**Kick-off: rail-mounted twin-head welding gantry**

Our customers build steel beams and weld the two long seams one after the other with hand-set tractors. They want an automated welding gantry that straddles the beam on floor rails and lays both seams in one pass. We expect to build six a year. It sells as a middle-priced machine, so cost counts, but lost welding time counts more.

**Site**
- Level concrete strips, 2,600 mm between centres and 7 m long, are ready for the rails.
- Everything, including operator, wire stock and supply cable, stays within a width of 4.7 m.
- Supply is 380 V three-phase, with air at 6 bar.
- The hall is dry but full of grit, spatter and flux dust.
- Track, machine and full wire stock together weigh 3,000 kg at most.

**Work**
- Seams are up to 3.6 m long, 750 to 1,800 mm apart and 700 to 900 mm above the floor.
- Each torch can be set by hand up to 40 degrees either way from upright, across the beam.
- A seam may wander 40 mm either way, sideways and in height. The wire must stay within 1 mm of it.

**Welding**
- Submerged arc, with 2.4 mm wire from standard 250 kg drums, at 550 A per head without a pause.
- Welding speed is 0.4 to 1.2 m/min, and the return runs at 2.5 m/min.
- Each head carries flux for one full seam and picks up what isn't fused.

**Operator**
- One person of up to 120 kg with tools rides along, with the controls in reach.
- Emergency stops are needed on both sides of the machine.

Processes and suppliers are open. Please bring a layout, the drive calculations and an honest list of weak spots to the first review.

**Design reasoning**

## What the beam and the bay demand

The gantry needs 3.6 m of travel between two working limits, on a track shorter than 7 m. I use 6 m of DIN 536 A55 rail a side. Between buffers the stroke is 4,196 mm. Limit switches take about 45 mm off each end, leaving 4.1 m. All four rail ends have a stop post. One end of the near rail has no limit switch of its own, so the far truck's switch cuts both drives there; without a post, a failed switch could send the near truck off its rail.

The moving machine weighs about 2,070 kg: 1,550 kg empty and 520 kg of drums. The drums stand 550 mm outside the far rail and load one corner most:

- Empty gantry: 1,550 / 4 = 388 kg per wheel.
- Drums: 520 × 3,150/2,600 × 990/1,440 = 433 kg on the worst wheel.
- Total: 820 kg, or 8 kN.

## Main choices

| Question | Chosen | Alternative | Why it loses |
|---|---|---|---|
| Where the heads run | Both on one face of the bridge | One on each face | Torches at least 990 mm apart along the seam leave 3.1 m of common stroke; 3.6 m is needed |
| Bridge | Closed box, 300 × 400 × 8 | I-beam with 300 × 15 flanges | Twists about 400 times more |
| Travel | Driven wheels | Rack along the floor | Grip suffices, and teeth at floor level collect grit |
| Wire | Drums on the far truck | Drums on the rams | Each lift would carry another 250 kg |
| Lift | Trapezoidal screw | Ball screw | Wouldn't hold the head by itself |

The heads weigh about 150 kg each and hang some 350 mm from the beam's axis, a torque of 1.0 kNm. The box (J = 3.1 × 10⁸ mm⁴) twists 0.5 kNm × 1.3 m / GJ = 0.00003 rad, or 0.03 mm at a lowered torch, 1.1 m from the axis. The I-beam would give more than 10 mm before any help from its end joints.

The legs lean 32 degrees and meet their stubs 708 mm from mid-truck. The axles are at 720 mm, so the portal's weight goes almost straight into the wheels.

## Rolling straight on imperfect rails

The far wheels guide: a 58 mm tread on a 55 mm head leaves 1.5 mm each way. The near treads are 70 mm wide and leave 7.5 mm. Together they accept 9 mm of gauge error.

Axles are 35 mm in the wheel and 30 mm in UCF206 flanged units. At the step beside the wheel, 4 kN × 40 mm gives 60 MPa.

## Does every axis have enough push?

| Axis | Needs | Drive gives |
|---|---|---|
| Travel | 2,070 kg × 9.81 × 2% = 0.41 kN in all | Rated 1.0 kN a side; mean grip is 5.1 kN × 0.15 = 0.76 kN a side |
| Cross | About 0.1 kN for seals and chain | Rated 0.5 kN; 0.64 Nm × 100 × 0.4 / 24 mm = 1.1 kN available |
| Lift | About 90 kg, 0.9 kN | Rated 1.5 kN, which takes 4.2 Nm; the gearmotor gives about 12 Nm |
| Tracking | About 35 kg with flux and tooling, 0.34 kN in height | 0.4 kN from each bought slide, a narrow margin: friction and the pull of the hoses must be added to the sum before the slides are ordered |

Travel uses a 0.37 kW motor and a 300:1 double worm gearbox on each side. On a 200 mm wheel, 1,370 rpm gives 2.87 m/min. A driven wheel at half the mean load still grips with 0.38 kN and needs 0.2 kN. Encoders on both driven axles let the controller compare the sides.

The cross carriages run on size 25 profile rails, 260 mm apart. A head's weight, 1.5 kN × 170/260, pulls about 0.5 kN on each upper block, which is rated 26.5 kN. The Tr28 × 5 lift screw climbs at 3.6 degrees against a friction angle near 9, so it locks itself. Its motor has a brake as well.

## Keeping the wire on the seam

Two crossed ball screw slides on each ram move ±50 mm. A touch probe runs 120 mm ahead of the arc. At 1.2 m/min the gantry moves 20 mm/s, and so can each slide.

The torch swings ±45 degrees on a pivot and is clamped by a lever and a second screw. The hopper rides on the same slides as the torch, so only the tilt bends the short flux hose. The hopper holds 6.9 litres. A flux bed 30 × 55 mm over 3.6 m takes 5.9 litres. An air-driven ejector draws loose flux back.

## How six a year get made

No moulds or press dies pay at this volume, so the frame is sawn tube and laser-cut plate, welded. Faces that guide something are machined.

| Pieces | Material | Process | What it asks of the shape |
|---|---|---|---|
| Trucks, legs, bridge, platform | Mild steel S235 | Saw, laser, weld, paint | Straight cuts, vents in closed tubes |
| Rail strips | S235 | Welded on, then milled | A 3 mm locating ledge |
| Carriage plates | S235 | Laser, grind, drill, ream | Flat; nothing welded on |
| Cabinet | Steel DC01, 2 mm | Laser, brake | Folded rims |
| Chain tray, desk | S235, 2 to 3 mm | Laser, brake | Open folds |
| Wheels, axles | Steel C45 | Turn; broach or mill keyways | Round forms |
| Torch brackets | Aluminium 6061-T6 | Mill; laser blank for the arm | Flat plates |
| Hopper cone | DC01 | Spin | Round, one thickness |
| Torch insulators | Phenolic laminate | Turn | Flanged bush |

Motors, gearboxes, guides, slides, power sources, coolers, feeders, torches and switchgear are bought.

## Cables that move with the heads

A trailing cable enters the cabinet from the floor. Two energy chains of 120 mm radius lie side by side in a tray on the bridge's free face, and a smaller chain serves each ram. Water and air hoses lie between the hot 185 mm² welding lead and the other cables. Wire runs in conduits from the drum hoods to a feeder on each ram.

## Assembly and service

1. Lay rails, stops and switch ramps.
2. Set the trucks on the rails with wheels and drives fitted.
3. Bolt on stubs and side frames, then lower the bridge onto its dowels.
4. Fit guides, racks, trays and the near head's chain; hang the carriages and insert the rams.
5. Add feeders, slides, torches, hoppers and the other chains.
6. Mount sources, coolers and cabinet, wire up and load the drums.

Wheel bearings bolt on from outside. The hopper lid unscrews.

## Check against the brief

| Target | Verdict |
|---|---|
| Strips at 2,600 mm, 7 m long | Met: 6.34 m over the stop bases |
| Width 4.7 m | Met: 4.23 m with the supply cable, 4.52 m with the cabinet door open |
| Mass 3,000 kg | Met by estimate, 2,480 kg; weigh the first machine |
| Seam 3.6 m | Met: 4.1 m |
| Seams 750 to 1,800 mm apart | Met upright: 640 to 2,000 mm |
| Height 700 to 900 mm | Met: 535 to 1,015 mm upright, from 627 mm at 40 degrees |
| Torch angle 40 degrees either way | Missed in part: the angle is there, but not at every width |
| Wander ±40 mm | Met: ±50 mm |
| Wire within 1 mm | To be tested |
| 550 A without a pause | Source and torch rated 650 A; lead heat in the chains to be tested |
| Return 2.5 m/min | Met: 2.87 m/min |
| Weld at 0.4 to 1.2 m/min | To be tested: at 0.4 the motor's fan turns at only 190 rpm |
| Flux for one seam, and recovery | Volume met; recovery to be tested |
| Operator 120 kg | Not met yet: the platform is strong enough, but its outer side lacks a gate. 1.2 kN at the outer corner levers 2.3 kN onto one gusset and puts about 120 MPa in it, where it tapers toward its tip. That leaves 2.0 against yield where 1.5 is usual; gussets of 8 mm instead of 12 would see 180 MPa and leave 1.3. The gusset beside the end plate stands 4 mm short of it, to leave room for the weld |
| Controls in reach, stops on both sides | Stops met: on desk, cabinet and far frame. Reach to be tested: the panel lies 0.6 m in from the desk's end at the platform, and the knobs of the weld control boxes 0.7 m; whatever proves too far must move toward the platform |
| Supply and air | Voltage and pressure met: 380 V, 6 bar. Open: the buyer must say whether the hall can give 125 A, and 600 l/min of air for the two ejectors |
| Grit, spatter and flux dust | Not met yet: the cabinet has a gasket and filters, and the guide blocks have wipers, but the upturned racks, lift screws and tracking slides are bare. Covers for them have to be designed before release |
| Middle price | Not costed |

These are the weak spots:

- At 40 degrees the wire's end moves 254 mm sideways. With the wires pointing outward, seams must be at least 1,150 mm apart; pointing inward, at most 1,490 mm. To give 40 degrees at every width, a curved guide centred on the wire's end must replace the pivot; its clearance to the other head and to the legs, and its load on the height slide, have to be worked out.
- Beyond 25 degrees outward, a carriage must stay 90 mm short of its outer buffer. Two torches leaning fully inward can meet.
- The platform's outer side is open. The operator could fall from the moving machine there, so it needs a gate that lifts up and drops shut by itself. Its pivot, a taller post to catch it (the short post ends 0.48 m above the tread) and a stop that keeps it from standing open have to be worked out. The side toward the desk has only a knee rail of its own, but the desk's edge crosses it 0.95 m above the tread and serves as the top rail.
- Grit and flux dust can settle on the racks, lift screws and tracking slides, which need covers.

The model that follows doesn't show the gate, the covers and the curved guide yet. The gate and the covers hold up the release of the whole machine, the curved guide only that of the heads.

design.py (build123d, millimetres) builds the pieces and their assembly, and ends with product, the parts list, where each made piece names the folder of its shop programs. Its other words: bodies: what moves as one, the first standing still; joins: how the copies of a body hold; joints: a tree, each at 0 in the pose drawn; stops: copies that meet at the end of a range; loops: pins that close a linkage; couples: gears, screws, belts and cables; followers: pushed along until they touch; cables: drawn only; order: each copy with the way it comes from, and how far; show: about six seconds of the product at work; stands: false if it is held, hung or bolted down; mounted: what a wall, door or bench holds; carries: the load of its use; yearly: how many are made in a year; spec: the ratings, loads, sizes and flows of such a product; drives: what moves each axis; tools: tool points with their payload; tolerances: datums, sizes and fits that matter, by piece. Part 1 of 5:

FILE: design.py
"""Twin-head welding gantry on floor rails. X runs along the rails, Y across them; the cabinet stands on the near (-Y) side."""
import math
from collections import defaultdict, namedtuple
from contextlib import contextmanager
from math import acos, atan2, cos, degrees, dist, pi, radians, sin, tan

from build123d import *


# ---- Track
GAUGE = 2600
RAIL_LENGTH, RAIL_H, RAIL_HEAD, RAIL_FOOT = 6000, 65, 55, 150  # crane rail DIN 536 A55, in one length
RAIL_MIDDLE = 150
RAIL_ANCHOR, RAIL_ANCHOR_X = (150, 100, 8), 2765
STOP_BASE, STOP_POST, STOP_HEIGHT = (170, 190, 10), (80, 80, 5), 280
RAMP, RAMP_T, RAMP_TOP, RAMP_RISE, RAMP_SETBACK = (200, 60, 128), 4, 96, 30, 150

# ---- Trucks; a tube's section is width, height, wall
TRUCK, TRUCK_HALF, TRUCK_TOP = (140, 140, 6), 890, 310
TRUCK_TUBE = 1110
TRUCK_SIDE = TRUCK[0] / 2
PLUG_D, TRUCK_PLUGS = 25, [(-375, -28), (-375, 28)]
WHEEL_X, WHEEL_D, WHEEL_FLANGE, WHEEL_W, WHEEL_BORE = 720, 200, 220, 96, 35
TREAD_W, FLOATING_TREAD, FLANK = 58, 70, 10  # the far wheels guide and the near ones take up 9 of gauge error each way
AXLE_Z = RAIL_H + WHEEL_D / 2
AXLE_D, AXLE_HALF, DRIVE_D, DRIVE_END, STUB_D, STUB_END = 30, 112, 28, 238, 12, 278
AXLE_PLAY, KEY_FIT, CENTRE_HOLE = 0.02, 0.02, 2.5
WHEEL_KEY, DRIVE_KEY, SMALL_KEY = (10, 8, 50, 5), (8, 7, 50, 4), (6, 6, 32, 3.5)  # DIN 6885 A: width, height, length, depth in the shaft
CHEEK_T, CAP_T, CHEEK_HOLE, BULKHEAD_T = 12, 20, 46, 8
SPACER = (42, 30.2, TRUCK_SIDE + 1.8 - WHEEL_W / 2)  # 0.3 short of the inner ring, for the welded cheeks
END_PLATE, END_SCREWS, BUFFER_Z, BUFFER = (146, 150, 12), (176, 282), 235, (90, 45)
SCRAPER_T, SCRAPER_SLOT = 4, RAIL_HEAD + 10  # the far wheels' flanges meet the rail before the slot does
GEARBOX_Y, FIRST_STAGE_X, GEARBOX_BOLTS = 178, 200, 82
ARM_EYE, ARM_T, ARM_SPACER = (130, -5), 8, (26, 13, 40)
ENCODER_BOX, ENCODER_BOX_AT = (200, 196, 102), (25, -13)
SWITCH_AT, SWITCH_PIVOT, SWITCH_LEVER = (120, 60), -40, 63  # it opens at 25 degrees, 45 before the buffer touches
BACKING, BACKING_X = (180, 85, 6), 235
EARTH_LUG, EARTH_LUG_AT = (110, 18, 6), (183, 12)

# ---- Gearboxes and IEC motors
Worm = namedtuple("Worm", "centres low top half face hub inlet flange shaft")
WORM_75, WORM_50, WORM_40 = Worm(75, 86, 119, 86, 60, 45, 158, 110, 25), Worm(50, 60, 84, 60, 42, 40, 80, 105, 14), Worm(40, 50, 72, 50, 37, 30, 70, 86, 11)
Motor = namedtuple("Motor", "d length flange box reach")
MOTOR_71, MOTOR_63, MOTOR_56 = Motor(138, 213, 105, 86, 100), Motor(120, 230, 90, 80, 100), Motor(110, 165, 80, 70, 92)
OUTPUT_FLANGE, OUTPUT_BOLTS, SMALL_BORE = 30, 56, 18
Planetary = namedtuple("Planetary", "length hub ring sun shaft key_z")
PLANETARY = Planetary(110, 30, 72, 8, 11, 38)

# ---- Side frames
FLANGE, FLANGE_BOLTS = (330, 140, 12), (276, 76)
STUB, STUB_LENGTH = (100, 160, 6), 178
LEG, LEAN, LEG_FOOT_X, LEG_TOP = (100, 150, 6), 32, 708, 1146
LEG_FOOT = TRUCK_TOP + STUB_LENGTH + 3 * FLANGE[2]
LEG_LENGTH = (LEG_TOP - LEG_FOOT) / cos(radians(LEAN))
LEG_HALF = LEG[1] / 2 / cos(radians(LEAN))
LEG_SIDE = LEG[0] / 2
TIE, TIE_Z = (100, 60, 5), 958
TIE_LENGTH = 2 * (LEG_FOOT_X - (TIE_Z - LEG_FOOT) * tan(radians(LEAN)) - LEG_HALF)
HEAD, HEAD_LENGTH, HEAD_CAP_T = (100, 120, 6), 850, 6
SEAT, SEAT_BOLTS = (390, 200, 12), (346, 150)
STATION, STATION_SCREWS = (68, 68, 53), [(-27, -24), (27, 24)]  # emergency stop by the far head and the drums
SHELF_Z, DECK_T = 1290, 4
BEAM, BEAM_LENGTH = (60, 60, 4), 580
BAR = (40, 40, 3)
SHELF_ARM, SHELF_ARMS_X, SHELF_EDGE = 510, (-985, -465), 735
BRACE, BRACE_ANGLE, BRACE_Z = (50, 50, 3), 41, 850
BRACE_LENGTH = (SHELF_Z - DECK_T - BEAM[1] - BRACE_Z) / cos(radians(BRACE_ANGLE))
BRACE_CUTS = (90 - BRACE_ANGLE - LEAN, -BRACE_ANGLE)

# ---- Welding equipment; places are measured inward from a side frame
SOURCE, SOURCE_AT, SOURCE_FEET = (600, 350, 458), (-685, 155), (340, 200)
COOLER, COOLER_AT, COOLER_FEET = (724, 230, 173), (-747, 455), (380, 120)
FEEDER, FEEDER_Z, FEEDER_SCREWS, WIRE_X, ROLL_D, WIRE_D = (260, 180, 230), 2110, (80, 254), 212, 44, 2.4
FEEDER_PLATE, FEEDER_LUG, FEEDER_DOOR_SCREWS, FEED_MOTOR_SCREWS = (104, 278), 7, (240, 210), (-34, 34)
FEEDER_SOCKET, FEEDER_WATER, FEEDER_STUD, FEEDER_BOSS = 160, (60, 85), 122, 13  # control, cooling water and welding lead
CONTROL, CONTROL_Y, CONTROL_Z, CONTROL_SCREWS = (195, 218, 95), (-1504, -1809), 1976, (120, 180)
BRACKET_T, CARD, CARD_T, CARD_LEAN = 4, (72, 160), 1, (28, 6)
DRUM_D, DRUM_H, DRUM_X, DRUM_Y, HOOD_H = 520, 770, (-20, 560), 1850, 250
SLAT, SLAT_LENGTH, SLATS_X = (160, 65, 7), 780, range(-275, 600, 285)
DRUM_DECK = (1160, 590, 28)
SLAT_GUSSET = (420, TRUCK[1] - 2 * TRUCK[2] - SLAT[2], 8)

# ---- Platform
PLATFORM, PLATFORM_AT, PLATFORM_TUBE = 625, (878, -1686, 365), (40, 60, 3)
PLATFORM_SIDE = (PLATFORM_TUBE[1], PLATFORM_TUBE[0], PLATFORM_TUBE[2])  # as it lies in the saw
TREAD, TREAD_T = PLATFORM - 2 * PLATFORM_TUBE[0], 4
GUSSET, GUSSET_X = (628, 135, 12), (566, 874)  # 4 are left for the weld beside the end plate
POST, KNEE_RAIL, HOOP_R = (38, 3), (30, 2), 60
POST_PITCH = PLATFORM - PLATFORM_TUBE[0]
TOP_RAIL_H, KNEE_RAIL_H, SHORT_POST = 855, 442, 480
CORNER_POST = TOP_RAIL_H + POST[0] / 2
KNEE_COPE, HOOP_COPE = 15, 12  # how far the sawn end stops short of the post's axis
HOOP_NOTCHES = [(POST_PITCH, 0), (POST_PITCH - 3.5, -29), (POST_PITCH - 3.5, 29)]  # the cope, and its ears trimmed where two rails meet

# ---- Bridge
BRIDGE, BRIDGE_HALF, BRIDGE_CAP_T = (300, 400, 8), 1400, 8
BRIDGE_LENGTH = 2 * (BRIDGE_HALF - BRIDGE_CAP_T)
BRIDGE_LOW = LEG_TOP + HEAD[1] + 2 * SEAT[2]
BRIDGE_Z, BRIDGE_TOP, BRIDGE_FACE = BRIDGE_LOW + BRIDGE[1] / 2, BRIDGE_LOW + BRIDGE[1], BRIDGE[0] / 2
DUCT_D, OUTLET = 80, (-450, 1570)
TRAY_T, TRAY_OPENING = 3, (170, 200, 20)
TRAY, TRAY_Y, TRAY_Z, TRAY_SCREWS, TRAY_SCREW_Z, TRAY_WINDOW = (225, 32), (-1000, 1420), 1453, (-900, -350, 200, 750, 1300), 1505, -520
SLIDEWAY, SLIDEWAY_Y, SLIDEWAY_Z, SLIDEWAY_SCREWS, SLIDEWAY_SCREW_Z = (112, 28), (-1050, 530), 1698, (-900, -230, 440), 1645
CHAIN_H, CHAIN_PITCH, CHAIN_SKIN = 50, 62, 2.5
CHAIN_Z = TRAY_Z + TRAY_T + CHAIN_SKIN + CHAIN_H / 2
Chain = namedtuple("Chain", "x width start sleeve loop radius tail")
FAR_CHAIN, NEAR_CHAIN = Chain(-316, 94, -160, 580, 860, 120, 130), Chain(-211, 84, -160, 675, 730, 120, 0)
CHAIN_RISE, CHAIN_SCREWS = 40, (-25, 25)
TOW_ARM, TOW_LENGTH, TOW_Z = (60, 40, 3), 565, 1820

# ---- Desk and mast
DESK_AT, DESK_W, DESK_T = (-100, -BRIDGE_HALF, 1295), 495, 3
DESK = [(0, 0), (790, 22), (787, 92), (225, 176), (142, 398), (0, 398)]
DESK_INNER = DESK_W - 2 * DESK_T
DESK_DOOR, DESK_DOOR_SCREWS, DESK_LOCK = (418, 317, 2), (394, 293), (95, 112)
DESK_GLANDS = [(45, -22), (45, 36), (45, 150)]  # the far source's mains, the power conduit, the signal conduit
CONDUIT = (42, 36)
DESK_TOP = (555, 480, 16)
PANEL_SCREWS, PANEL_Y, DESK_STOP_Y = (150, 280), 60, -150
MAST_AT, MAST_H, MAST_BAR = (-120, -1365), 295, 512

# ---- Cabinet
CABINET, CABINET_AT, SHEET, LIP = (800, 230, 1150), (-605, -GAUGE / 2 - LEG_SIDE, 600), 2, 25
BODY_DEPTH, DOOR_DEPTH = 208, 19
LOCKS, CONTROLS_Z, ISOLATOR = [(-343, 135), (-343, 1005)], (1001, 850, 752, 657), (-140, 1079)
PANEL_HOLE = 22.5  # IEC 60947-5-1 mounting hole
ISOLATOR_PLATE, ISOLATOR_BODY, ISOLATOR_SCREWS = (66, 66, 14), (105, 110, 70), 36
ISOLATOR_SHAFT, ISOLATOR_STUDS = (8, 34), (30, 20)  # square and reach; rows above and below the axis, and length
FILTER, FILTER_HOLE, FILTER_SCREWS, FAN_DEPTH, OUTLET_DEPTH = (152, 152, 8), 125, 138, 45, 16
FILTERS_AT = [(-BODY_DEPTH / 2, 260), (-BODY_DEPTH / 2, 1000)]  # fan and outlet in the hinge side
HINGES_Z, HINGE_SCREWS_Y, KNUCKLE, DOOR_SWING = (180, 970), (-218, -194), 5, 95
STAY, STAY_PIN, STAY_POST_AT, STAY_POST, STAY_LUG, STAY_SHOULDER = (22, 2.5), (285, -206), (160, -180), (16, 32), (50, 35, 5), (8, 3.2)
STAY_PIN_Y = CABINET[1] - SHEET + STAY_PIN[1]  # from the door's inner face
LOCK_GRIP, TONGUE, TONGUE_T = CABINET[1] - BODY_DEPTH + SHEET, 42, 3
SHELL_STUD, DOOR_STUD = (-120, 110), (320, 200)
CABINET_BOLTS = [(x, y) for x in (-360, 360) for y in (-50, -140)]
BACK_BOLTS = [(x, LEG_TOP + HEAD[1] / 2 - CABINET_AT[2]) for x in (250, 340)]
SUPPLY_GLAND, MAINS_GLANDS, CONDUIT_GLANDS = (-250, -125), [(50, -125), (135, -125)], [(210, -125), (286, -125)]
SMALL_GLANDS = [(x, -62) for x in (-210, 60, 130, 200, 270, -165)]  # encoder, motor, valves, earth, near source, home switch
CRADLE_T, CRADLE_LIP, CRADLE_ARM, CRADLE_ARM_LENGTH, CRADLE_BAR = 4, 54, (100, 40, 4), 170, 770
BACKPLATE, PANEL_BAR, PANEL_BOLTS = (730, 1070, 3), (30, 8, 720), (680, 1020)
DIN_Z, DIN_LENGTH, DIN_SCREWS = (740, 520, 330, 150), 640, (-305, 305)  # EN 60715 top hat rail
BREAKER_AT, BREAKER_SCREWS, TRANSFORMER_AT, TRANSFORMER_SCREWS = (-200, 960), (70, 150), (220, 960), (110, 100)
BOARD, BOARD_HOLE, BOARD_HOLES, BOARDS_AT, STANDOFF = (100, 80, 1.6), 3.2, (90, 70), [(10, 1010), (10, 905)], 10
BOARD_PLUGS = [(-30, 28), (-42, 6), (42, 6)]  # supply, probe, PLC
VALVE_BOX, VALVE_BOX_AT, VALVE_SCREWS_X = (295, 290, 130), (195, 843), (100, 260)

# ---- Cross axes; in a head, y points toward the middle of the gantry
Guide = namedtuple("Guide", "width height waist screw sink top gap block length bolts deep")
GUIDE_25, GUIDE_20 = Guide(23, 22, 16.6, 6, 9, 40, 5.5, 48, 84, (35, 35), 8), Guide(20, 17.5, 14.6, 5, 8.5, 30, 4.6, 44, 77.5, (36, 32), 6)
GUIDE_PITCH = 60
HEAD_Y, CROSS_LIMITS = {"near": 960, "far": 590}, (310, 1010)
STRIP, CROSS_RAIL, CROSS_RAILS_Z = (40, 15), 2420, (1360, 1620)
STRIP_X = BRIDGE_FACE + STRIP[1]
LEDGE_H = 3  # the milled edge that a rail or a rack is laid against
PLATE_X, PLATE_T, PLATE_HALF, BLOCK_Y = STRIP_X + GUIDE_25.top, 15, 200, 130  # 28 of rail are left when a buffer touches
PLATE_FACE = PLATE_X + PLATE_T
MODULE, PINION_TEETH, BACKLASH, PINION_W = 2, 24, 0.16, 20
PINION_R = MODULE * PINION_TEETH / 2
PINION_AT = (-125, 1445)
PINION_NECK = (26, PLATE_FACE + OUTPUT_FLANGE - STRIP_X - 1)
PINION_LENGTH = PINION_NECK[1] + 2 * WORM_40.face - 1
PINION_THREAD, SHAFT_WASHER = 15, (28, 3)
RACK, RACK_SCREWS, RACK_SCREW_DROP = (800, 20, 25), (-360, -120, 120, 360), 16
CROSS_STOP, CROSS_STOP_Z, SMALL_BUFFER = (80, 50, 10), 1568, 40
JUNCTION, JUNCTION_AT = (130, 120, 70), (122, 1790)
ARM_FLANGE, ARM_BOLTS = (70, 100, 10), (40, 72)
TOW_X = PLATE_X - ARM_FLANGE[2] - TOW_LENGTH / 2
CROSS_PILOT, PILOT_H, PILOT_PLAY = 32, 3, 0.03  # the spigots that centre the gearboxes

# ---- Lifts
LIFT = 500
RAM, RAM_LENGTH, RAM_Z, RAM_STRIP = (120, 80, 8), 920, 1740, (30, 20)
RAM_X = PLATE_FACE + GUIDE_20.top
RAM_FACE = RAM_X + RAM_STRIP[1]
RAM_BACK = RAM_FACE + RAM[1]
LIFT_RAIL, LIFT_RAIL_Y, LIFT_BLOCKS_Z = 900, 34, (1355, 1625)  # 26 of rail are left when a buffer touches
RAIL_ON_STRIP = (RAM_STRIP[0] - GUIDE_20.width) / 2
SCREW_AT, SCREW_D, SCREW_LEAD, NUT_D, NUT_FLANGE, NUT_BOLTS = (296, 125), 28, 5, 42, 68, 40  # DIN 103 Tr28 x 5, core 22.5
SHELF_T, FOOT_SHELF_Z, SHELF_BOLTS_Y, LIFT_BUFFER_Y = 20, 1260, (88, 180), 180
HEEL, HEEL_DROP, HEEL_BOLTS_Y, HEEL_DOWELS_Y = (18, 36), 24, (85, 153), (110, 182)  # a shelf's upright leg
LUG_T = 15
LUG_Z = FOOT_SHELF_Z + SHELF_T + SMALL_BUFFER + LIFT
TOP_SHELF_Z = LUG_Z + LUG_T + SMALL_BUFFER
BUSH, BUSH_FLANGE, JOURNAL_D, SCREW_BEARING = (21, 15), (27, 2), 20, (28.6, 47, 14)  # ball bearing 6204: inner ring, outside, width
BEARING_Z, SHOULDER_D = SHELF_T - PILOT_H - SCREW_BEARING[2], 40
CROSS_SWITCHES, SENSING_GAP = [(PINION_AT[0] + dy, 1418) for dy in (-60, 60)], 3  # one of them leaves the rack 10 before each buffer
LIFT_SWITCHES = [(0, 1272), (0, 1712)]  # the ram uncovers one of them about 10 before each buffer
ARCH_X, ARCH_Y, ARCH_Z, ARCH_R, ARCH, ARCH_LEG, ARCH_HOLE = 388, 117, 1990, 70, (50, 34), 520, 25
ANCHOR_T, ANCHOR_Z = 8, ARCH_Z - LIFT / 2 - 20  # the arch sinks by half the stroke
ANCHOR_Y, ANCHOR_REACH = 165, 280  # the two anchors stay 60 apart at the inner buffers

# ---- Heads
MOUNT_T, TRACK_Z, TRACK = 10, 1420, 50
MOUNT_FACE = RAM_BACK + MOUNT_T
SLIDE_H, SLIDE_FEET, TABLE_BOLTS, TABLE_GRIP = 50, (120, 92), 50, 5
ADAPTER, TILT_BASE = (140, 110, 12), (178, 96, 15)
TILT, TILT_R, TILT_SCREW_R, TILT_SLOT, TILT_ARM = 45, 50, 38, 8.4, (50, 165, 15)
PIVOT_D, PIVOT_COLLAR, TILT_WASHER, SLOT_WASHER = 18, (24, 4), (36, 4), (8.4, 16, 1.6)
TILT_X = MOUNT_FACE + 2 * SLIDE_H + ADAPTER[2] + TILT_BASE[2]
TORCH_BAR, BAR_SCREW_Y, BAR_PLAY = ((-87, 240), 50, 25), 14, 0.1
SUCTION_X, TORCH_X, FLUX_X, PROBE_X = -57, 95, 140, 215  # the clamping lever turns 20 clear of the torch
TORCH, TORCH_THREAD, INSULATOR, INSULATOR_LENGTH, COLLAR = (22, 3.2, 280), 13, (32, 40, 6), 36, (42, 15)
WATER_NIPPLE_Y, WATER_NIPPLE_H = 24, 12
TIP_LENGTH, STICK_OUT, FLUX_DEPTH, SPIGOT = 40, 25, 30, 20
WORK_Z = -TORCH[2] / 2 - TIP_LENGTH - STICK_OUT  # the seam, from the bar's underside
FLUX_TUBE, NOZZLE_LENGTH, NOZZLE_CUT = (25, 2), TORCH_BAR[2] + SPIGOT - WORK_Z - FLUX_DEPTH, 25
SUCTION_TUBE, SUCTION_LEGS, SUCTION_BEND, SUCTION_R = (32, 2), (48, 48, 48), 45, 64  # its mouth stands clear of both plates of a fillet, where the slag has frozen
ELBOW_SOCKET, ELBOW_R, ELBOW_TAIL, ELBOW_TURN = (36, 15), 19, 45, 50  # it leads the suction hose out between the side slide and the tilt arm
PROBE_D, PROBE_REACH = 20, 176
HOPPER_AT, HOPPER_Z, HOPPER, HOPPER_H, CONE_H, CONE_FLAT, CONE_HOLE = (665, 140), 1630, (200, 2), 190, 90, 22, 27  # 6.9 litres; a seam of full length takes 5.9
CONE_BEND, HOPPER_PLATE, SOCKET = 4, 5, (36, 14)
HOPPER_MOUTH, LID_SCREWS, GASKET_T = 160, 126, 2
POST_W, POST_BOLTS, POST_BOLTS_AT, WEBS_Z = 80, (44, 40), (0, 90), (1740, 1815)
LID_TURN, EJECTOR_X, EJECTOR_SCREWS, EJECTOR_PORT, EJECTOR_JET, FILLER_X, FILLER_D = 80, 45, 50, 50, 14, -45, 56
EXHAUST, BAG, BAG_NECK = (-190, -150), (170, 530), 25  # 0.28 m2 of cloth for 14 l/s of air

# ---- Fasteners
PITCH = {3: 0.5, 4: 0.7, 5: 0.8, 6: 1, 8: 1.25, 10: 1.5, 12: 1.75, 16: 2}
CLEAR = {3: 3.4, 4: 4.5, 5: 5.5, 6: 6.6, 8: 9, 10: 11, 12: 13.5, 16: 17.5}
HEXAGON = {5: (8, 3.5, 4.7), 6: (10, 4, 5.2), 8: (13, 5.3, 6.8), 10: (16, 6.4, 8.4), 12: (18, 7.5, 10.8), 16: (24, 10, 14.8)}  # flats, head, nut
CLINCH = {4: (5.4, 7.9), 5: (6.4, 8.7)}  # self-clinching nuts: shank, body
CAP_HEAD = {3: 5.5, 4: 7, 5: 8.5, 6: 10, 8: 13}
VENT, MITRE, SWITCH_THREAD = 6, 45, {12: 1}

UP, DOWN, RIGHT, LEFT, BACK, FRONT = (0, 0, 1), (0, 0, -1), (1, 0, 0), (-1, 0, 0), (0, 1, 0), (0, -1, 0)
CUT = Mode.SUBTRACT
STANDING = (Align.CENTER, Align.CENTER, Align.MIN)


# ======== Features and sketches that the pieces share

def grid(pitch, at=(0, 0)):
    """The four corners of a bolt pattern."""
    dx, dy = pitch if isinstance(pitch, tuple) else (pitch, pitch)
    return [(at[0] + i * dx / 2, at[1] + j * dy / 2) for i in (-1, 1) for j in (-1, 1)]


def row(length, pitch):
    """Evenly pitched places, centred on a length."""
    count = int((length - 16) // pitch) + 1
    return [(i - (count - 1) / 2) * pitch for i in range(count)]


def block(x, y, z, mode=Mode.ADD):
    """A box between limits; a single number is a centred width."""
    limits = [sorted(v) if isinstance(v, tuple) else (-v / 2, v / 2) for v in (x, y, z)]
    with Locations(tuple(low for low, _ in limits)):
        Box(*(high - low for low, high in limits), align=Align.MIN, mode=mode)


def rod(d, start, way, length, mode=Mode.ADD):
    with Locations(Plane(start, z_dir=way).location):
        Cylinder(d / 2, length, align=STANDING, mode=mode)


def disc(d, z0, z1, mode=Mode.ADD):
    rod(d, (0, 0, z0), UP, z1 - z0, mode)


def holes(d, points=((0, 0),)):
    """Through holes along z."""
    with Locations(*points):
        Hole(d / 2)


def blind_thread(d, mouth, way, depth):
    rod(d, mouth, way, depth, CUT)
    rod(d - PITCH[d], mouth, way, depth + 3 * PITCH[d], CUT)


def outline(points, radius=0, plane=Plane.XY):
    with BuildSketch(plane) as sketch:
        turning = sum(a[0] * b[1] - b[0] * a[1] for a, b in zip(points, points[1:] + points[:1]))
        Polygon(*(points if turning > 0 else points[::-1]), align=None)
        if radius:
            fillet(sketch.vertices(), radius)
    return sketch.sketch


def rounded(width, height, radius, plane=Plane.XY, at=(0, 0)):
    with BuildSketch(plane) as sketch:
        with Locations(at):
            RectangleRounded(width, height, radius)
    return sketch.sketch


def slot(length, width, plane=Plane.XY):
    with BuildSketch(plane) as sketch:
        SlotOverall(length, width)
    return sketch.sketch


def hexagon(flats, z=0):
    with BuildSketch(Plane.XY.offset(z)) as sketch:
        RegularPolygon(flats / 2, 6, major_radius=False)
    return sketch.sketch


def turned(points, mode=Mode.ADD):
    """Revolves a profile of (diameter, z) about z."""
    revolve(outline([(d / 2, z) for d, z in points], plane=Plane.XZ), Axis.Z, mode=mode)


def sleeve_profile(outside, bore, length, edge=0.5):
    return [(bore, 0), (outside - 2 * edge, 0), (outside, edge), (outside, length - edge), (outside - 2 * edge, length), (bore, length)]


def hollow_section(section):
    """Round tube (diameter, wall), or EN 10219 box tube with corners of two walls."""
    with BuildSketch(Plane.YZ) as sketch:
        if len(section) == 2:
            Circle(section[0] / 2)
            Circle(section[0] / 2 - section[1], mode=CUT)
        else:
            width, height, wall = section
            RectangleRounded(width, height, 2 * wall)
            RectangleRounded(width - 2 * wall, height - 2 * wall, wall, mode=CUT)
    return sketch.sketch


def sawn_tube(section, length, cuts=(0, 0), vent=None):
    """A tube centred on x, with its ends leaning by cuts; vent is the x of a weld vent in its underside."""
    extrude(hollow_section(section), length / 2 + (max(section) if any(cuts) else 0), both=True)
    if any(cuts):
        for end, angle, keep in ((-1, cuts[0], Keep.TOP), (1, cuts[1], Keep.BOTTOM)):
            split(bisect_by=Plane((end * length / 2, 0, 0), z_dir=(1, 0, -tan(radians(angle)))), keep=keep)
    if vent is not None:
        rod(VENT, (vent, 0, 0), DOWN, max(section), CUT)


def folded(path, t, plane, inside=None):
    """Section of bent sheet: the metal lies left of the path, and the inside radius is one thickness unless it is given."""
    r = inside or t
    points = [Vector(*p) for p in path]
    ways = [(b - a).normalized() for a, b in zip(points, points[1:])]
    lefts = [Vector(-w.Y, w.X) for w in ways]
    other = [p + (a + b) * (t / (1 + a.dot(b))) for p, a, b in zip(points, lefts[:1] + lefts, lefts + lefts[-1:])]
    with BuildSketch(plane) as sketch:
        Polygon(*points, *other[::-1], align=None)
        for i in range(1, len(points) - 1):
            radii = (r + t, r) if ways[i - 1].cross(ways[i]).Z > 0 else (r, r + t)
            for corner, radius in zip((points[i], other[i]), radii):
                fillet(sketch.vertices().sort_by_distance(corner)[0], radius)
    return sketch.sketch


def shaft_keyway(key, d, z):
    """The pocket for a key on the +x side of a shaft along z."""
    extrude(slot(key[2], key[0] - KEY_FIT, Plane((d / 2 - key[3], 0, z), UP, RIGHT)), key[1], mode=CUT)


def keyway_top(key, d):
    return d / 2 + key[1] - key[3] + 0.3


def hub_keyway(key, d, length):
    block((0, keyway_top(key, d)), key[0], length, CUT)


def louvres(x, z, length, count, width):
    """A stack of air slots through both sides of a case."""
    with Locations(*[(x, 0, z + 13 * i) for i in range(count)]):
        Box(length, width + 2, 5, mode=CUT)


# ======== Made pieces: track

def make_rail_anchor():
    with BuildPart() as anchor:
        extrude(rounded(*RAIL_ANCHOR[:2], 4), RAIL_ANCHOR[2])
        holes(CLEAR[16])
    return anchor.part


def make_stop_base():
    with BuildPart() as base:
        extrude(rounded(*STOP_BASE[:2], 8), STOP_BASE[2])
        holes(CLEAR[12], grid((126, 146)))
    return base.part


def make_stop_post():
    with BuildPart() as post:
        sawn_tube(STOP_POST, STOP_HEIGHT)
    return post.part


def make_trip_ramp():
    length, foot, height = RAMP
    with BuildPart() as ramp:
        extrude(folded([(-foot, 0), (0, 0), (0, height)], RAMP_T, Plane.YZ), length / 2, both=True)
        for end in (-1, 1):
            extrude(outline([(end * length / 2, height - RAMP_RISE), (end * length / 2, height), (end * RAMP_TOP / 2, height)], plane=Plane.XZ), RAMP_T, mode=CUT)
        holes(CLEAR[10], [(-70, -38), (70, -38)])
    return ramp.part


# ======== Made pieces: trucks

def make_truck_tube():
    with BuildPart() as tube:
        sawn_tube(TRUCK, TRUCK_TUBE)
        for x, y in TRUCK_PLUGS:
            rod(PLUG_D, (x, y, 0), UP, TRUCK[1], CUT)
    return tube.part


def make_cheek():
    """Side of a wheel housing, about the axle; x points to the truck's end."""
    inner, outer = TRUCK_TUBE / 2 - WHEEL_X, TRUCK_HALF - WHEEL_X
    top, belly = TRUCK_TOP - CAP_T - AXLE_Z, TRUCK_TOP - TRUCK[1] - AXLE_Z
    with BuildPart() as cheek:
        extrude(outline([(inner, belly), (-135, belly), (-80, -60), (90, -60), (outer, -15), (outer, top), (inner, top)]), CHEEK_T)
        holes(CHEEK_HOLE)
        holes(10, grid(UCF_E))  # flanged bearing unit UCF206
        for z in END_SCREWS:
            blind_thread(6, (outer, z - AXLE_Z, CHEEK_T / 2), LEFT, 18)
    return cheek.part


def make_drive_cheek():
    with BuildPart() as cheek:
        add(make_cheek())
        holes(12, [ARM_EYE])
    return cheek.part


def make_switch_cheek():
    with BuildPart() as cheek:
        add(make_cheek())
        holes(5, [(SWITCH_AT[0], SWITCH_AT[1] + dz) for dz in (-20, 20)])
    return cheek.part


def make_wheel_cap():
    with BuildPart() as cap:
        block((TRUCK_TUBE / 2 - WHEEL_X, TRUCK_HALF - WHEEL_X), TRUCK[0], (0, CAP_T))
        holes(16, grid(FLANGE_BOLTS))
    return cap.part


def make_truck_bulkhead():
    """Ties the cheeks together at both ends of a wheel housing"""
    with BuildPart() as bulkhead:
        block(TRUCK[0] - 2 * CHEEK_T, TRUCK[1] - CAP_T, (0, BULKHEAD_T))
        holes(10)  # vent
    return bulkhead.part


def end_screws(heights):
    return [(side * (TRUCK_SIDE - CHEEK_T / 2), z - BUFFER_Z) for side in (-1, 1) for z in heights]


def make_end_plate():
    with BuildPart() as plate:
        extrude(rounded(*END_PLATE[:2], 8), END_PLATE[2])
        holes(12)
        holes(CLEAR[6], end_screws(END_SCREWS))
    return plate.part


def make_rail_scraper():
    """It straddles the rail's head."""
    edge, top, side = RAIL_H - 14 - BUFFER_Z, -BUFFER[0] / 2 - 3, END_PLATE[0] / 2
    with BuildPart() as scraper:
        extrude(outline([(-45, edge), (45, edge), (45, top - 50), (side, top - 24), (side, top), (-side, top), (-side, top - 24), (-45, top - 50)], 3), SCRAPER_T)
        block(SCRAPER_SLOT, (edge, RAIL_H + 1.5 - BUFFER_Z), (0, SCRAPER_T), CUT)
        holes(CLEAR[6], end_screws(END_SCREWS[:1]))
    return scraper.part


def make_backing_plate():
    with BuildPart() as plate:
        extrude(rounded(*BACKING[:2], 10), BACKING[2])
    return plate.part


def make_earth_lug():
    with BuildPart() as lug:
        block(EARTH_LUG[0], EARTH_LUG[1], (0, EARTH_LUG[2]))
        fillet(lug.edges().filter_by(Axis.Z).group_by(Axis.Y)[-1], 4)
        holes(6)
    return lug.part


def wheel_half(tread):
    flare = (WHEEL_FLANGE - WHEEL_D) / 2 * tan(radians(FLANK))
    return [(WHEEL_BORE, WHEEL_W / 2 - 1), (WHEEL_BORE + 2, WHEEL_W / 2), (WHEEL_FLANGE - 4, WHEEL_W / 2), (WHEEL_FLANGE, WHEEL_W / 2 - 2),
            (WHEEL_FLANGE, tread / 2 + flare), (WHEEL_D, tread / 2)]


def flanged_wheel(tread):
    half = wheel_half(tread)
    with BuildPart() as wheel:
        turned(half + [(d, -z) for d, z in half[::-1]])
        hub_keyway(WHEEL_KEY, WHEEL_BORE, WHEEL_W)
    return wheel.part


def make_wheel():
    return flanged_wheel(TREAD_W)


def make_floating_wheel():
    return flanged_wheel(FLOATING_TREAD)


def stepped(*steps):
    """Profile of a shaft's end, from its middle outward: (diameter, up to z), each with a chamfer."""
    points, start = [], 0
    for d, z in steps:
        points += [(d, start), (d, z - 0.8), (d - 1.6, z)]
        start = z
    return points


AXLE_END = stepped((WHEEL_BORE - AXLE_PLAY, WHEEL_W / 2), (AXLE_D, AXLE_HALF))
AXLE_DRIVE_END = stepped((WHEEL_BORE - AXLE_PLAY, WHEEL_W / 2), (AXLE_D, AXLE_HALF), (DRIVE_D - AXLE_PLAY, DRIVE_END), (STUB_D, STUB_END))


def centred(profile):
    """A shaft's end with its 60 degree centre hole."""
    end = profile[-1][1]
    return profile + [(2 * CENTRE_HOLE * tan(radians(30)), end), (0, end - CENTRE_HOLE)]


def axle(upper):
    with BuildPart() as shaft:
        turned([(d, -z) for d, z in centred(AXLE_END)[:0:-1]] + centred(upper)[1:])
        shaft_keyway(WHEEL_KEY, WHEEL_BORE, 0)
    return shaft.part


def make_idler_axle():
    return axle(AXLE_END)


def make_drive_axle():
    with BuildPart() as shaft:
        add(axle(AXLE_DRIVE_END))
        shaft_keyway(DRIVE_KEY, DRIVE_D, GEARBOX_Y)
    return shaft.part


def make_wheel_spacer():
    with BuildPart() as spacer:
        turned(sleeve_profile(*SPACER))
    return spacer.part


def make_torque_arm():
    x, z = ARM_EYE
    with BuildPart() as arm:
        extrude(outline([(-60, -60), (60, -60), (x + 22, z - 20), (x + 22, z + 18), (60, 60), (-60, 60)], 10), ARM_T)
        holes(60)
        holes(CLEAR[8], grid(GEARBOX_BOLTS))
        holes(CLEAR[12], [ARM_EYE])
    return arm.part


def make_arm_spacer():
    with BuildPart() as spacer:
        turned(sleeve_profile(*ARM_SPACER))
    return spacer.part


def make_drum_slat():
    width, height, wall = SLAT
    with BuildPart() as slat:
        block(SLAT_LENGTH, width, (0, height))
        block(SLAT_LENGTH, width - 2 * wall, (wall, height), CUT)
    return slat.part


def make_slat_gusset():
    """Leads a slat's moment into the truck's top and bottom walls"""
    reach, depth, t = SLAT_GUSSET
    with BuildPart() as gusset:
        extrude(outline([(0, 0), (reach, 0), (reach, -20), (0, -depth)]), t)
    return gusset.part


def make_drum_deck():
    length, width, lip = DRUM_DECK
    with BuildPart() as deck:
        extrude(folded([(-width / 2, lip), (-width / 2, 0), (width / 2, 0), (width / 2, lip)], DECK_T, Plane.YZ), length / 2, both=True)
    return deck.part


# ======== Made pieces: platform

def make_platform_gusset():
    reach, depth, t = GUSSET
    with BuildPart() as gusset:
        extrude(outline([(0, 0), (-reach, 0), (-reach, -8), (0, -depth)]), t)
    return gusset.part


def make_platform_side():
    with BuildPart() as side:
        sawn_tube(PLATFORM_SIDE, POST_PITCH, (-MITRE, MITRE), vent=100)
    return side.part


def make_platform_joist():
    with BuildPart() as joist:
        sawn_tube(BAR, TREAD, vent=0)
    return joist.part


def make_corner_post():
    with BuildPart() as post:
        sawn_tube(POST, CORNER_POST, vent=30 - CORNER_POST / 2)
    return post.part


def make_short_post():
    with BuildPart() as post:
        sawn_tube(POST, SHORT_POST, vent=30 - SHORT_POST / 2)
    return post.part


def make_post_cap():
    with BuildPart() as cap:
        disc(POST[0] - 2, 0, POST[1])
    return cap.part


def make_knee_rail():
    with BuildPart() as rail:
        sawn_tube(KNEE_RAIL, POST_PITCH - 2 * KNEE_COPE, vent=0)
        holes(POST[0], [(-POST_PITCH / 2, 0), (POST_PITCH / 2, 0)])
    return rail.part


def make_handrail():
    """A post that bends over into the top rail, coped to the corner post."""
    with BuildPart() as rail:
        with BuildLine() as path:
            FilletPolyline((0, 0, 0), (0, 0, TOP_RAIL_H), (POST_PITCH - HOOP_COPE, 0, TOP_RAIL_H), radius=HOOP_R)
        with BuildSketch():
            Circle(POST[0] / 2)
            Circle(POST[0] / 2 - POST[1], mode=CUT)
        sweep(path=path.line)
        holes(POST[0], HOOP_NOTCHES)
        rod(VENT, (0, 0, 30), RIGHT, POST[0], CUT)
    return rail.part


# ======== Made pieces: side frames

def make_leg_flange():
    with BuildPart() as flange:
        extrude(rounded(*FLANGE[:2], 5), FLANGE[2])
        holes(CLEAR[16], grid(FLANGE_BOLTS))
        holes(30)  # vent
    return flange.part


def make_stub_leg():
    with BuildPart() as stub:
        sawn_tube(STUB, STUB_LENGTH)
    return stub.part


def make_leg():
    with BuildPart() as leg:
        sawn_tube(LEG, LEG_LENGTH, (-LEAN, -LEAN))
    return leg.part


def make_leg_tie():
    with BuildPart() as tie:
        sawn_tube(TIE, TIE_LENGTH, (LEAN, -LEAN))
        for x in VALVE_SCREWS_X:
            rod(5, (x, 0, 0), FRONT, TIE[0], CUT)
    return tie.part


def make_leg_head():
    with BuildPart() as head:
        sawn_tube(HEAD, HEAD_LENGTH)
        for x, _ in BACK_BOLTS:
            rod(6, (CABINET_AT[0] + x, 0, 0), FRONT, HEAD[0], CUT)
    return head.part


def make_head_cap():
    with BuildPart() as cap:
        extrude(rounded(HEAD[0], HEAD[1], 2 * HEAD[2]), HEAD_CAP_T)
    return cap.part


def make_far_head_cap():
    with BuildPart() as cap:
        add(make_head_cap())
        holes(4, STATION_SCREWS)
    return cap.part


def make_shelf_root():
    """The head's cap at the shelf, high enough for the whole end of the shelf's beam."""
    height = SHELF_Z - DECK_T - LEG_TOP
    with BuildPart() as root:
        extrude(rounded(HEAD[0], height, 2 * HEAD[2], at=(0, (height - HEAD[1]) / 2)), HEAD_CAP_T)
    return root.part


def make_bridge_seat():
    with BuildPart() as seat:
        extrude(rounded(*SEAT[:2], 8), SEAT[2])
        holes(CLEAR[12], grid(SEAT_BOLTS))
        holes(10, [(-SEAT_BOLTS[0] / 2, 0), (SEAT_BOLTS[0] / 2, 0)])  # dowels
    return seat.part


def make_shelf_beam():
    with BuildPart() as beam:
        sawn_tube(BEAM, BEAM_LENGTH)
    return beam.part


def make_shelf_brace():
    with BuildPart() as brace:
        sawn_tube(BRACE, BRACE_LENGTH, BRACE_CUTS, vent=0)
    return brace.part


def make_shelf_arm():
    with BuildPart() as arm:
        sawn_tube(BAR, SHELF_ARM, vent=0)
    return arm.part


def make_shelf_edge():
    with BuildPart() as edge:
        sawn_tube(BAR, SHELF_EDGE)
    return edge.part


def make_shelf_deck():
    front, rear = COOLER_AT[0] - SHELF_EDGE / 2, COOLER_AT[0] + SHELF_EDGE / 2
    short, step = -HEAD_LENGTH / 2 - HEAD_CAP_T - BEAM_LENGTH, SOURCE_AT[1] + SOURCE[1] / 2
    outer, inner = -BEAM[0] / 2, BEAM[0] / 2 + SHELF_ARM + BAR[0]
    with BuildPart() as deck:
        extrude(outline([(short, outer), (rear, outer), (rear, inner), (front, inner), (front, step), (short, step)], 6), DECK_T)
        holes(CLEAR[8], grid(SOURCE_FEET, SOURCE_AT) + grid(COOLER_FEET, COOLER_AT))
    return deck.part


def make_cradle_arm():
    with BuildPart() as arm:
        sawn_tube(CRADLE_ARM, CRADLE_ARM_LENGTH, vent=0)
    return arm.part


def make_cradle_bar():
    with BuildPart() as bar:
        sawn_tube(BAR, CRADLE_BAR, (0, MITRE))
    return bar.part


def make_cabinet_tray():
    half = CABINET[0] / 2 + 2 * CRADLE_T
    with BuildPart() as tray:
        extrude(folded([(-half, CRADLE_LIP), (-half, 0), (half, 0), (half, CRADLE_LIP)], CRADLE_T, Plane.XZ), BODY_DEPTH)
        holes(CLEAR[8], CABINET_BOLTS)
        for x, length in ((-228, 190), (168, 320)):
            extrude(rounded(length, 130, 10, at=(x, -98)), CRADLE_T, mode=CUT)  # windows for the glands
    return tray.part


# ======== Made pieces: bridge, desk and mast

def make_bridge_beam():
    """x runs across the track; +y is the side with the chain trays."""
    with BuildPart() as beam:
        sawn_tube(BRIDGE, BRIDGE_LENGTH)
        for places, z in ((TRAY_SCREWS, TRAY_SCREW_Z), (SLIDEWAY_SCREWS, SLIDEWAY_SCREW_Z)):
            for x in places:
                rod(8, (x, 0, z - BRIDGE_Z), BACK, BRIDGE[0], CUT)
        rod(DUCT_D, (OUTLET[0], 0, OUTLET[1] - BRIDGE_Z), BACK, BRIDGE[0], CUT)
    return beam.part


def make_bridge_cap():
    with BuildPart() as cap:
        extrude(rounded(BRIDGE[0], BRIDGE[1], 2 * BRIDGE[2]), BRIDGE_CAP_T)
        holes(DUCT_D)
    return cap.part


RACK_ON_SEAT = -8
LEDGES = {"Guide strip": -GUIDE_25.width / 2, "Rack seat": RACK_ON_SEAT + RACK_SCREW_DROP + MODULE - RACK[2], "Ram strip": RAIL_ON_STRIP - GUIDE_20.width / 2}


def seat_bar(length, section, ledge):
    """A flat bar with a raised edge from its -y side to ledge."""
    width, t = section
    block(length, width, (0, t + LEDGE_H))
    block(length, (ledge, width / 2), (t, t + LEDGE_H), CUT)


def make_guide_strip():
    with BuildPart() as strip:
        seat_bar(CROSS_RAIL, STRIP, LEDGES["Guide strip"])
        holes(GUIDE_25.screw, [(x, 0) for x in row(CROSS_RAIL, GUIDE_PITCH)])  # profile rail 25
    return strip.part


def make_rack_seat():
    with BuildPart() as seat:
        seat_bar(RACK[0], STRIP, LEDGES["Rack seat"])
        holes(6, [(x, RACK_ON_SEAT) for x in RACK_SCREWS])
    return seat.part


def rack_gaps():
    count = int(RACK[0] / 2 / (pi * MODULE))
    return [i * pi * MODULE for i in range(-count, count + 1)]


def make_rack():
    """The pitch line is the x axis, and the teeth point to +y."""
    length, width, height = RACK
    half, flank = pi * MODULE / 4 + BACKLASH / 2, tan(radians(20)) * MODULE
    gap = [(-half - flank, MODULE), (1.25 * flank - half, -1.25 * MODULE), (half - 1.25 * flank, -1.25 * MODULE), (half + flank, MODULE)]
    teeth = [(x + dx, y) for x in rack_gaps() for dx, y in gap]
    with BuildPart() as rack:
        extrude(outline([(length / 2, MODULE), (length / 2, MODULE - height), (-length / 2, MODULE - height), (-length / 2, MODULE), *teeth]), width)
        holes(CLEAR[6], [(x, -RACK_SCREW_DROP) for x in RACK_SCREWS])
    return rack.part


def make_cross_stop():
    with BuildPart() as stop:
        block((0, CROSS_STOP[0]), CROSS_STOP[1], (0, CROSS_STOP[2]))
        fillet(stop.edges().filter_by(Axis.Z).group_by(Axis.X)[-1], 10)
        holes(8, [(PLATE_X + PLATE_T / 2 - BRIDGE_FACE, 0)])
    return stop.part


def make_chain_tray():
    width, lip = TRAY
    with BuildPart() as tray:
        extrude(folded([(-width, lip), (-width, 0), (0, 0), (0, 70)], TRAY_T, Plane.XZ.offset(-TRAY_Y[1])), TRAY_Y[1] - TRAY_Y[0])
        for y in TRAY_SCREWS:
            rod(CLEAR[8], (0, y, TRAY_SCREW_Z - TRAY_Z), LEFT, TRAY_T, CUT)
        holes(CLEAR[6], [(chain.x + BRIDGE_FACE + dx, chain.start - 15) for chain in (FAR_CHAIN, NEAR_CHAIN) for dx in CHAIN_SCREWS])
        extrude(rounded(*TRAY_OPENING, at=(-width / 2, TRAY_WINDOW)), TRAY_T, mode=CUT)  # the welding leads come up here
    return tray.part


def make_chain_slideway():
    width, lip = SLIDEWAY
    with BuildPart() as way:
        extrude(folded([(0, -70), (0, 0), (-width, 0), (-width, -lip)], TRAY_T, Plane.XZ.offset(-SLIDEWAY_Y[1])), SLIDEWAY_Y[1] - SLIDEWAY_Y[0])
        for y in SLIDEWAY_SCREWS:
            rod(CLEAR[8], (0, y, SLIDEWAY_SCREW_Z - SLIDEWAY_Z), LEFT, TRAY_T, CUT)
    return way.part


def make_desk_side():
    with BuildPart() as side:
        extrude(outline(DESK, 4), DESK_T)
    return side.part


def make_desk_root():
    with BuildPart() as side:
        add(make_desk_side())
        holes(DUCT_D, [(-DESK_AT[0], BRIDGE_Z - DESK_AT[2])])
    return side.part


def make_desk_back():
    with BuildPart() as back:
        block(DESK_INNER, DESK[5][1], (0, DESK_T))
        extrude(rounded(DESK_DOOR[0] - 50, DESK_DOOR[1] - 26, 15), DESK_T, mode=CUT)
        holes(CLINCH[5][0], grid(DESK_DOOR_SCREWS))
    return back.part


def make_desk_door():
    with BuildPart() as door:
        extrude(rounded(*DESK_DOOR[:2], 8), DESK_DOOR[2])
        holes(CLEAR[5], grid(DESK_DOOR_SCREWS))
        holes(PANEL_HOLE, [DESK_LOCK])
    return door.part


def desk_face(a, b):
    """The plane in the middle of the desk's face from corner a to corner b."""
    (x0, z0), (x1, z1) = DESK[a], DESK[b]
    return Plane(((x0 + x1) / 2, 0, (z0 + z1) / 2), (x1 - x0, 0, z1 - z0), (z0 - z1, 0, x1 - x0))


def make_desk_hood():
    panel = desk_face(4, 3)
    with BuildPart() as hood:
        extrude(folded([DESK[1], DESK[2], DESK[3], DESK[4], (DESK_T, DESK[5][1])], DESK_T, Plane.XZ), DESK_INNER / 2, both=True)
        for d, points in ((CLINCH[5][0], grid(PANEL_SCREWS, (0, PANEL_Y))), (40, [(0, PANEL_Y)]), (PANEL_HOLE, [(0, DESK_STOP_Y)])):
            for point in points:
                rod(d, panel.from_local_coords(point), -panel.z_dir, DESK_T, CUT)
    return hood.part


def make_desk_floor():
    with BuildPart() as floor:
        block((DESK_T + 0.1, dist(DESK[0], DESK[1]) - DESK_T - 0.1), DESK_INNER, (0, DESK_T))
        holes(40.5, DESK_GLANDS[:1])  # M40 gland
        holes(50.5, DESK_GLANDS[1:])  # M50 conduit fittings
    return floor.part


def make_desk_top():
    length, width, height = DESK_TOP
    with BuildPart() as top:
        extrude(folded([(width / 2, 0), (width / 2, height), (-width / 2, height), (-width / 2, 0)], SHEET, Plane.YZ), length / 2, both=True)
    return top.part


def make_mast():
    with BuildPart() as mast:
        sawn_tube(BAR, MAST_H, (0, MITRE))
    return mast.part


def make_mast_bar():
    with BuildPart() as bar:
        sawn_tube(BAR, MAST_BAR, (-MITRE, 0))
    return bar.part


def make_control_bracket():
    width, height, _ = CONTROL
    with BuildPart() as bracket:
        extrude(rounded(width, height, 4), BRACKET_T)
        for side in (-1, 1):
            extrude(rounded(140, 112, 4, at=(side * width / 2, 0)), BRACKET_T, mode=CUT)
        holes(CLEAR[5], grid(CONTROL_SCREWS))
    return bracket.part


def make_procedure_card():
    with BuildPart() as card:
        extrude(rounded(*CARD, 3, at=(0, 10 - CARD[1] / 2)), CARD_T)
        holes(CLEAR[5])
    return card.part


# ======== Made pieces: cabinet, about the middle of its lower rear edge

def make_cabinet_shell():
    half = CABINET[0] / 2
    with BuildPart() as shell:
        extrude(folded([(half - LIP, -BODY_DEPTH), (half, -BODY_DEPTH), (half, 0), (-half, 0), (-half, -BODY_DEPTH), (LIP - half, -BODY_DEPTH)], SHEET, Plane.XY), CABINET[2])
        rod(PANEL_HOLE, (-half, *ISOLATOR), RIGHT, SHEET, CUT)
        for y, z in grid(ISOLATOR_SCREWS, ISOLATOR):
            rod(CLEAR[4], (-half, y, z), RIGHT, SHEET, CUT)
        for at in FILTERS_AT:
            extrude(rounded(FILTER_HOLE, FILTER_HOLE, 4, Plane.YZ.offset(half), at), -SHEET, mode=CUT)
            for y, z in grid(FILTER_SCREWS, at):
                rod(CLEAR[5], (half, y, z), LEFT, SHEET, CUT)
        for x, z in BACK_BOLTS:
            rod(CLEAR[6], (x, 0, z), FRONT, SHEET, CUT)
        for z in hinge_screws():
            rod(CLINCH[4][0], (half, HINGE_SCREWS_Y[1], z), LEFT, SHEET, CUT)
    return shell.part


def hinge_screws():
    return [z + dz for z in HINGES_Z for dz in (-20, 20)]


def make_cabinet_roof():
    with BuildPart() as roof:
        extrude(folded([(-BODY_DEPTH, LIP), (-BODY_DEPTH, 0), (-SHEET, 0)], SHEET, Plane.YZ), CABINET[0] / 2 - LIP - 0.5, both=True)
        extrude(rounded(CABINET[0] - 2 * SHEET, BODY_DEPTH - 4 * SHEET, 3, at=(0, SHEET - BODY_DEPTH / 2)), SHEET)
    return roof.part


def make_cabinet_floor():
    with BuildPart() as floor:
        add(make_cabinet_roof())
        holes(CLEAR[8], CABINET_BOLTS)
        holes(50.5, [SUPPLY_GLAND, *CONDUIT_GLANDS])  # M50 gland and conduit fittings
        holes(40.5, MAINS_GLANDS)  # M40 glands
        holes(20.5, SMALL_GLANDS)  # M20 glands
    return floor.part

def make_cabinet_door():
    """About the middle of its outer face, with the rim toward -z."""
    width, _, height = CABINET
    with BuildPart() as door:
        for across, along, plane in ((width, height, Plane.XZ), (height, width, Plane.YZ)):
            rim = [(across / 2, -DOOR_DEPTH), (across / 2, 0), (-across / 2, 0), (-across / 2, -DOOR_DEPTH)]
            extrude(folded(rim, SHEET, plane), along / 2 - 2.5 * SHEET, both=True)
        holes(PANEL_HOLE, [(x, z - height / 2) for x, z in LOCKS + [(0, z) for z in CONTROLS_Z]])
        for z in hinge_screws():
            rod(CLINCH[4][0], (width / 2, z - height / 2, -CABINET[1] - HINGE_SCREWS_Y[0]), LEFT, SHEET, CUT)
    return door.part


def stay_span(angle):
    """From the door's pin to the post, with the door open so far."""
    hinge = Vector(CABINET[0] / 2 + KNUCKLE, sum(HINGE_SCREWS_Y) / 2)
    return (hinge + (Vector(STAY_PIN) - hinge).rotate(Axis.Z, angle) - Vector(STAY_POST_AT)).length


def make_door_stay():
    """Its slot's end stops the door short of the desk"""
    (width, t), play = STAY, 0.3
    first, last = stay_span(0) - 5, stay_span(DOOR_SWING) - play / 2
    with BuildPart() as stay:
        with BuildSketch():
            SlotCenterPoint((last / 2, 0), (last, 0), width)
            SlotCenterPoint(((first + last) / 2, 0), (last, 0), STAY_SHOULDER[0] + play, mode=CUT)
        extrude(amount=t)
        holes(6 + play)
    return stay.part


def make_stay_lug():
    width, leg, t = STAY_LUG
    with BuildPart() as lug:
        extrude(outline([(0, 0), (leg, 0), (leg, t), (t, t), (t, leg), (0, leg)], plane=Plane.YZ), width / 2, both=True)
        holes(6, [(0, STAY_PIN_Y)])
    return lug.part


def make_stay_post():
    with BuildPart() as post:
        disc(STAY_POST[0], 0, STAY_POST[1])
        blind_thread(6, (0, 0, 0), UP, 12)
    return post.part


def make_panel_bar():
    width, t, length = PANEL_BAR
    with BuildPart() as bar:
        block(length, width, (0, t))
        holes(6, [(-PANEL_BOLTS[0] / 2, 0), (PANEL_BOLTS[0] / 2, 0)])
    return bar.part


BACKPLATE_NUTS = [(x, z) for x in DIN_SCREWS for z in DIN_Z] + grid(BREAKER_SCREWS, BREAKER_AT) + grid(TRANSFORMER_SCREWS, TRANSFORMER_AT)


def make_backplate():
    middle = (0, CABINET[2] / 2)
    with BuildPart() as plate:
        extrude(rounded(*BACKPLATE[:2], 6, at=middle), BACKPLATE[2])
        holes(CLEAR[6], grid(PANEL_BOLTS, middle))
        holes(CLINCH[5][0], BACKPLATE_NUTS)
        holes(3, [point for at in BOARDS_AT for point in grid(BOARD_HOLES, at)])
    return plate.part


def make_probe_board():
    with BuildPart() as board:
        block(BOARD[0], BOARD[1], (0, BOARD[2]))
        holes(BOARD_HOLE, grid(BOARD_HOLES))
    return board.part


# ======== Made pieces: carriages and rams

CROSS_BLOCKS = [(y, z) for y in (-BLOCK_Y, BLOCK_Y) for z in CROSS_RAILS_Z]
LIFT_BLOCKS = [(y, z) for y in (-LIFT_RAIL_Y, LIFT_RAIL_Y) for z in LIFT_BLOCKS_Z]
CROSS_BLOCK_SCREWS = [point for at in CROSS_BLOCKS for point in grid(GUIDE_25.bolts, at)]
LIFT_BLOCK_SCREWS = [point for at in LIFT_BLOCKS for point in grid(GUIDE_20.bolts[::-1], at)]
JUNCTION_SCREWS = [(JUNCTION_AT[0] + dy, JUNCTION_AT[1]) for dy in (-45, 45)]
SLEEVE_SCREWS = [(ARCH_Y + dy, ARCH_Z - ARCH_LEG - 8) for dy in (-10, 10)]
ARCH_SCREWS = [(ARCH_X + dx, ARCH_Y + 2 * ARCH_R) for dx in (-36, 36)]
TOW_SCREWS, ANCHOR_SCREWS = grid(ARM_BOLTS, (0, TOW_Z)), grid(ARM_BOLTS, (ANCHOR_Y, ANCHOR_Z - ANCHOR_T / 2))
HEEL_Z = {FOOT_SHELF_Z: FOOT_SHELF_Z + SHELF_T + HEEL_DROP, TOP_SHELF_Z: TOP_SHELF_Z - HEEL_DROP}


def make_carriage_plate():
    """About the bridge's middle height. It is ground flat, and nothing is welded to it."""
    def level(points):
        return [(y, z - BRIDGE_Z) for y, z in points]
    low, shoulder, top = FOOT_SHELF_Z - 4, BRIDGE_TOP + 10, TOP_SHELF_Z + SHELF_T + 4
    with BuildPart() as plate:
        extrude(outline(level([(-PLATE_HALF, low), (PLATE_HALF, low), (PLATE_HALF, top), (-45, top), (-70, shoulder), (-PLATE_HALF, shoulder)]), 8), PLATE_T)
        holes(CLEAR[6], level(CROSS_BLOCK_SCREWS + grid(OUTPUT_BOLTS, PINION_AT)))
        holes(CLEAR[5], level(LIFT_BLOCK_SCREWS + JUNCTION_SCREWS))
        holes(CLEAR[8], level([(y, z + SHELF_T / 2) for y in SHELF_BOLTS_Y for z in (FOOT_SHELF_Z, TOP_SHELF_Z)]))
        holes(8, level([(y, z) for y in HEEL_BOLTS_Y for z in HEEL_Z.values()] + TOW_SCREWS + ANCHOR_SCREWS))
        holes(6, level([(y, z) for y in HEEL_DOWELS_Y for z in HEEL_Z.values()]))
        holes(CROSS_PILOT, level([PINION_AT]))
        holes(12, level(CROSS_SWITCHES + LIFT_SWITCHES))  # M12 x 1 proximity switches
    return plate.part


PINION_PROFILE = [(2 * (PINION_R + MODULE), 0), (2 * (PINION_R + MODULE), PINION_W), (PINION_NECK[0], PINION_W),
                  *stepped(PINION_NECK, (SMALL_BORE - AXLE_PLAY, PINION_LENGTH))[1:]]


def make_pinion_shaft():
    """A tooth points to +x."""
    base, root, tip = PINION_R * cos(radians(20)), PINION_R - 1.25 * MODULE, PINION_R + MODULE + 0.2

    def flank(r, side):
        roll = acos(base / max(r, base))
        gap = (pi * MODULE / 4 + BACKLASH / 2) / PINION_R - tan(radians(20)) + radians(20) + tan(roll) - roll
        return r * cos(gap), side * r * sin(gap)
    with BuildPart() as pinion:
        turned([(0, 0), *PINION_PROFILE, (0, PINION_LENGTH)])
        with BuildSketch(mode=Mode.PRIVATE) as gap:
            with BuildLine():
                for side in (-1, 1):
                    ThreePointArc(flank(base, side), flank(PINION_R, side), flank(tip, side))
                Polyline(flank(base, -1), flank(root, -1), flank(root, 1), flank(base, 1))
                Line(flank(tip, -1), flank(tip, 1))
            make_face()
        with BuildSketch():
            with PolarLocations(0, PINION_TEETH, 180 / PINION_TEETH):
                add(gap.sketch)
        extrude(amount=PINION_W, dir=UP, mode=CUT)
        shaft_keyway(SMALL_KEY, SMALL_BORE, PINION_NECK[1] + WORM_40.face)
        blind_thread(6, (0, 0, PINION_LENGTH), DOWN, PINION_THREAD)
    return pinion.part


def make_shaft_washer():
    with BuildPart() as washer:
        disc(SHAFT_WASHER[0], 0, SHAFT_WASHER[1])
        holes(CLEAR[6])
    return washer.part


TOW_HOLES = [(d, chain.x + dx - TOW_X, wall * k) for chain, wall in ((FAR_CHAIN, 1), (NEAR_CHAIN, -1)) for dx in CHAIN_SCREWS
             for d, k in ((CLEAR[6], 1), (14, -1))]  # a screw hole in one wall, a hole for its head in the other


def make_tow_arm():
    with BuildPart() as arm:
        sawn_tube(TOW_ARM, TOW_LENGTH)
        for d, x, way in TOW_HOLES:
            rod(d, (x, 0, 0), (0, 0, way), TOW_ARM[1], CUT)
    return arm.part


def make_arm_flange():
    with BuildPart() as flange:
        extrude(rounded(*ARM_FLANGE[:2], 6), ARM_FLANGE[2])
        holes(CLEAR[8], grid(ARM_BOLTS))
    return flange.part


def about_screw(points):
    return [(x - SCREW_AT[0], y - SCREW_AT[1]) for x, y in points]


def angle_shelf(reach):
    """A shelf with its heel toward -z: two rows of screws and two dowels hold it to the carriage plate."""
    extrude(outline(about_screw([(PLATE_FACE, 68), (reach, 68), (reach, PLATE_HALF), (PLATE_FACE, PLATE_HALF)]), 3, Plane.XY.offset(-HEEL[1])), HEEL[1] + SHELF_T)
    block((PLATE_FACE + HEEL[0] - SCREW_AT[0], reach), 2 * PLATE_HALF, (-HEEL[1], 0), CUT)
    holes(8, about_screw([(SCREW_AT[0], LIFT_BUFFER_Y)]))
    for x, y in about_screw([(PLATE_FACE, y) for y in SHELF_BOLTS_Y]):
        blind_thread(8, (x, y, SHELF_T / 2), RIGHT, 18)
    for d, places in ((CLEAR[8], HEEL_BOLTS_Y), (6, HEEL_DOWELS_Y)):
        for x, y in about_screw([(PLATE_FACE, y) for y in places]):
            rod(d, (x, y, -HEEL_DROP), RIGHT, HEEL[0], CUT)
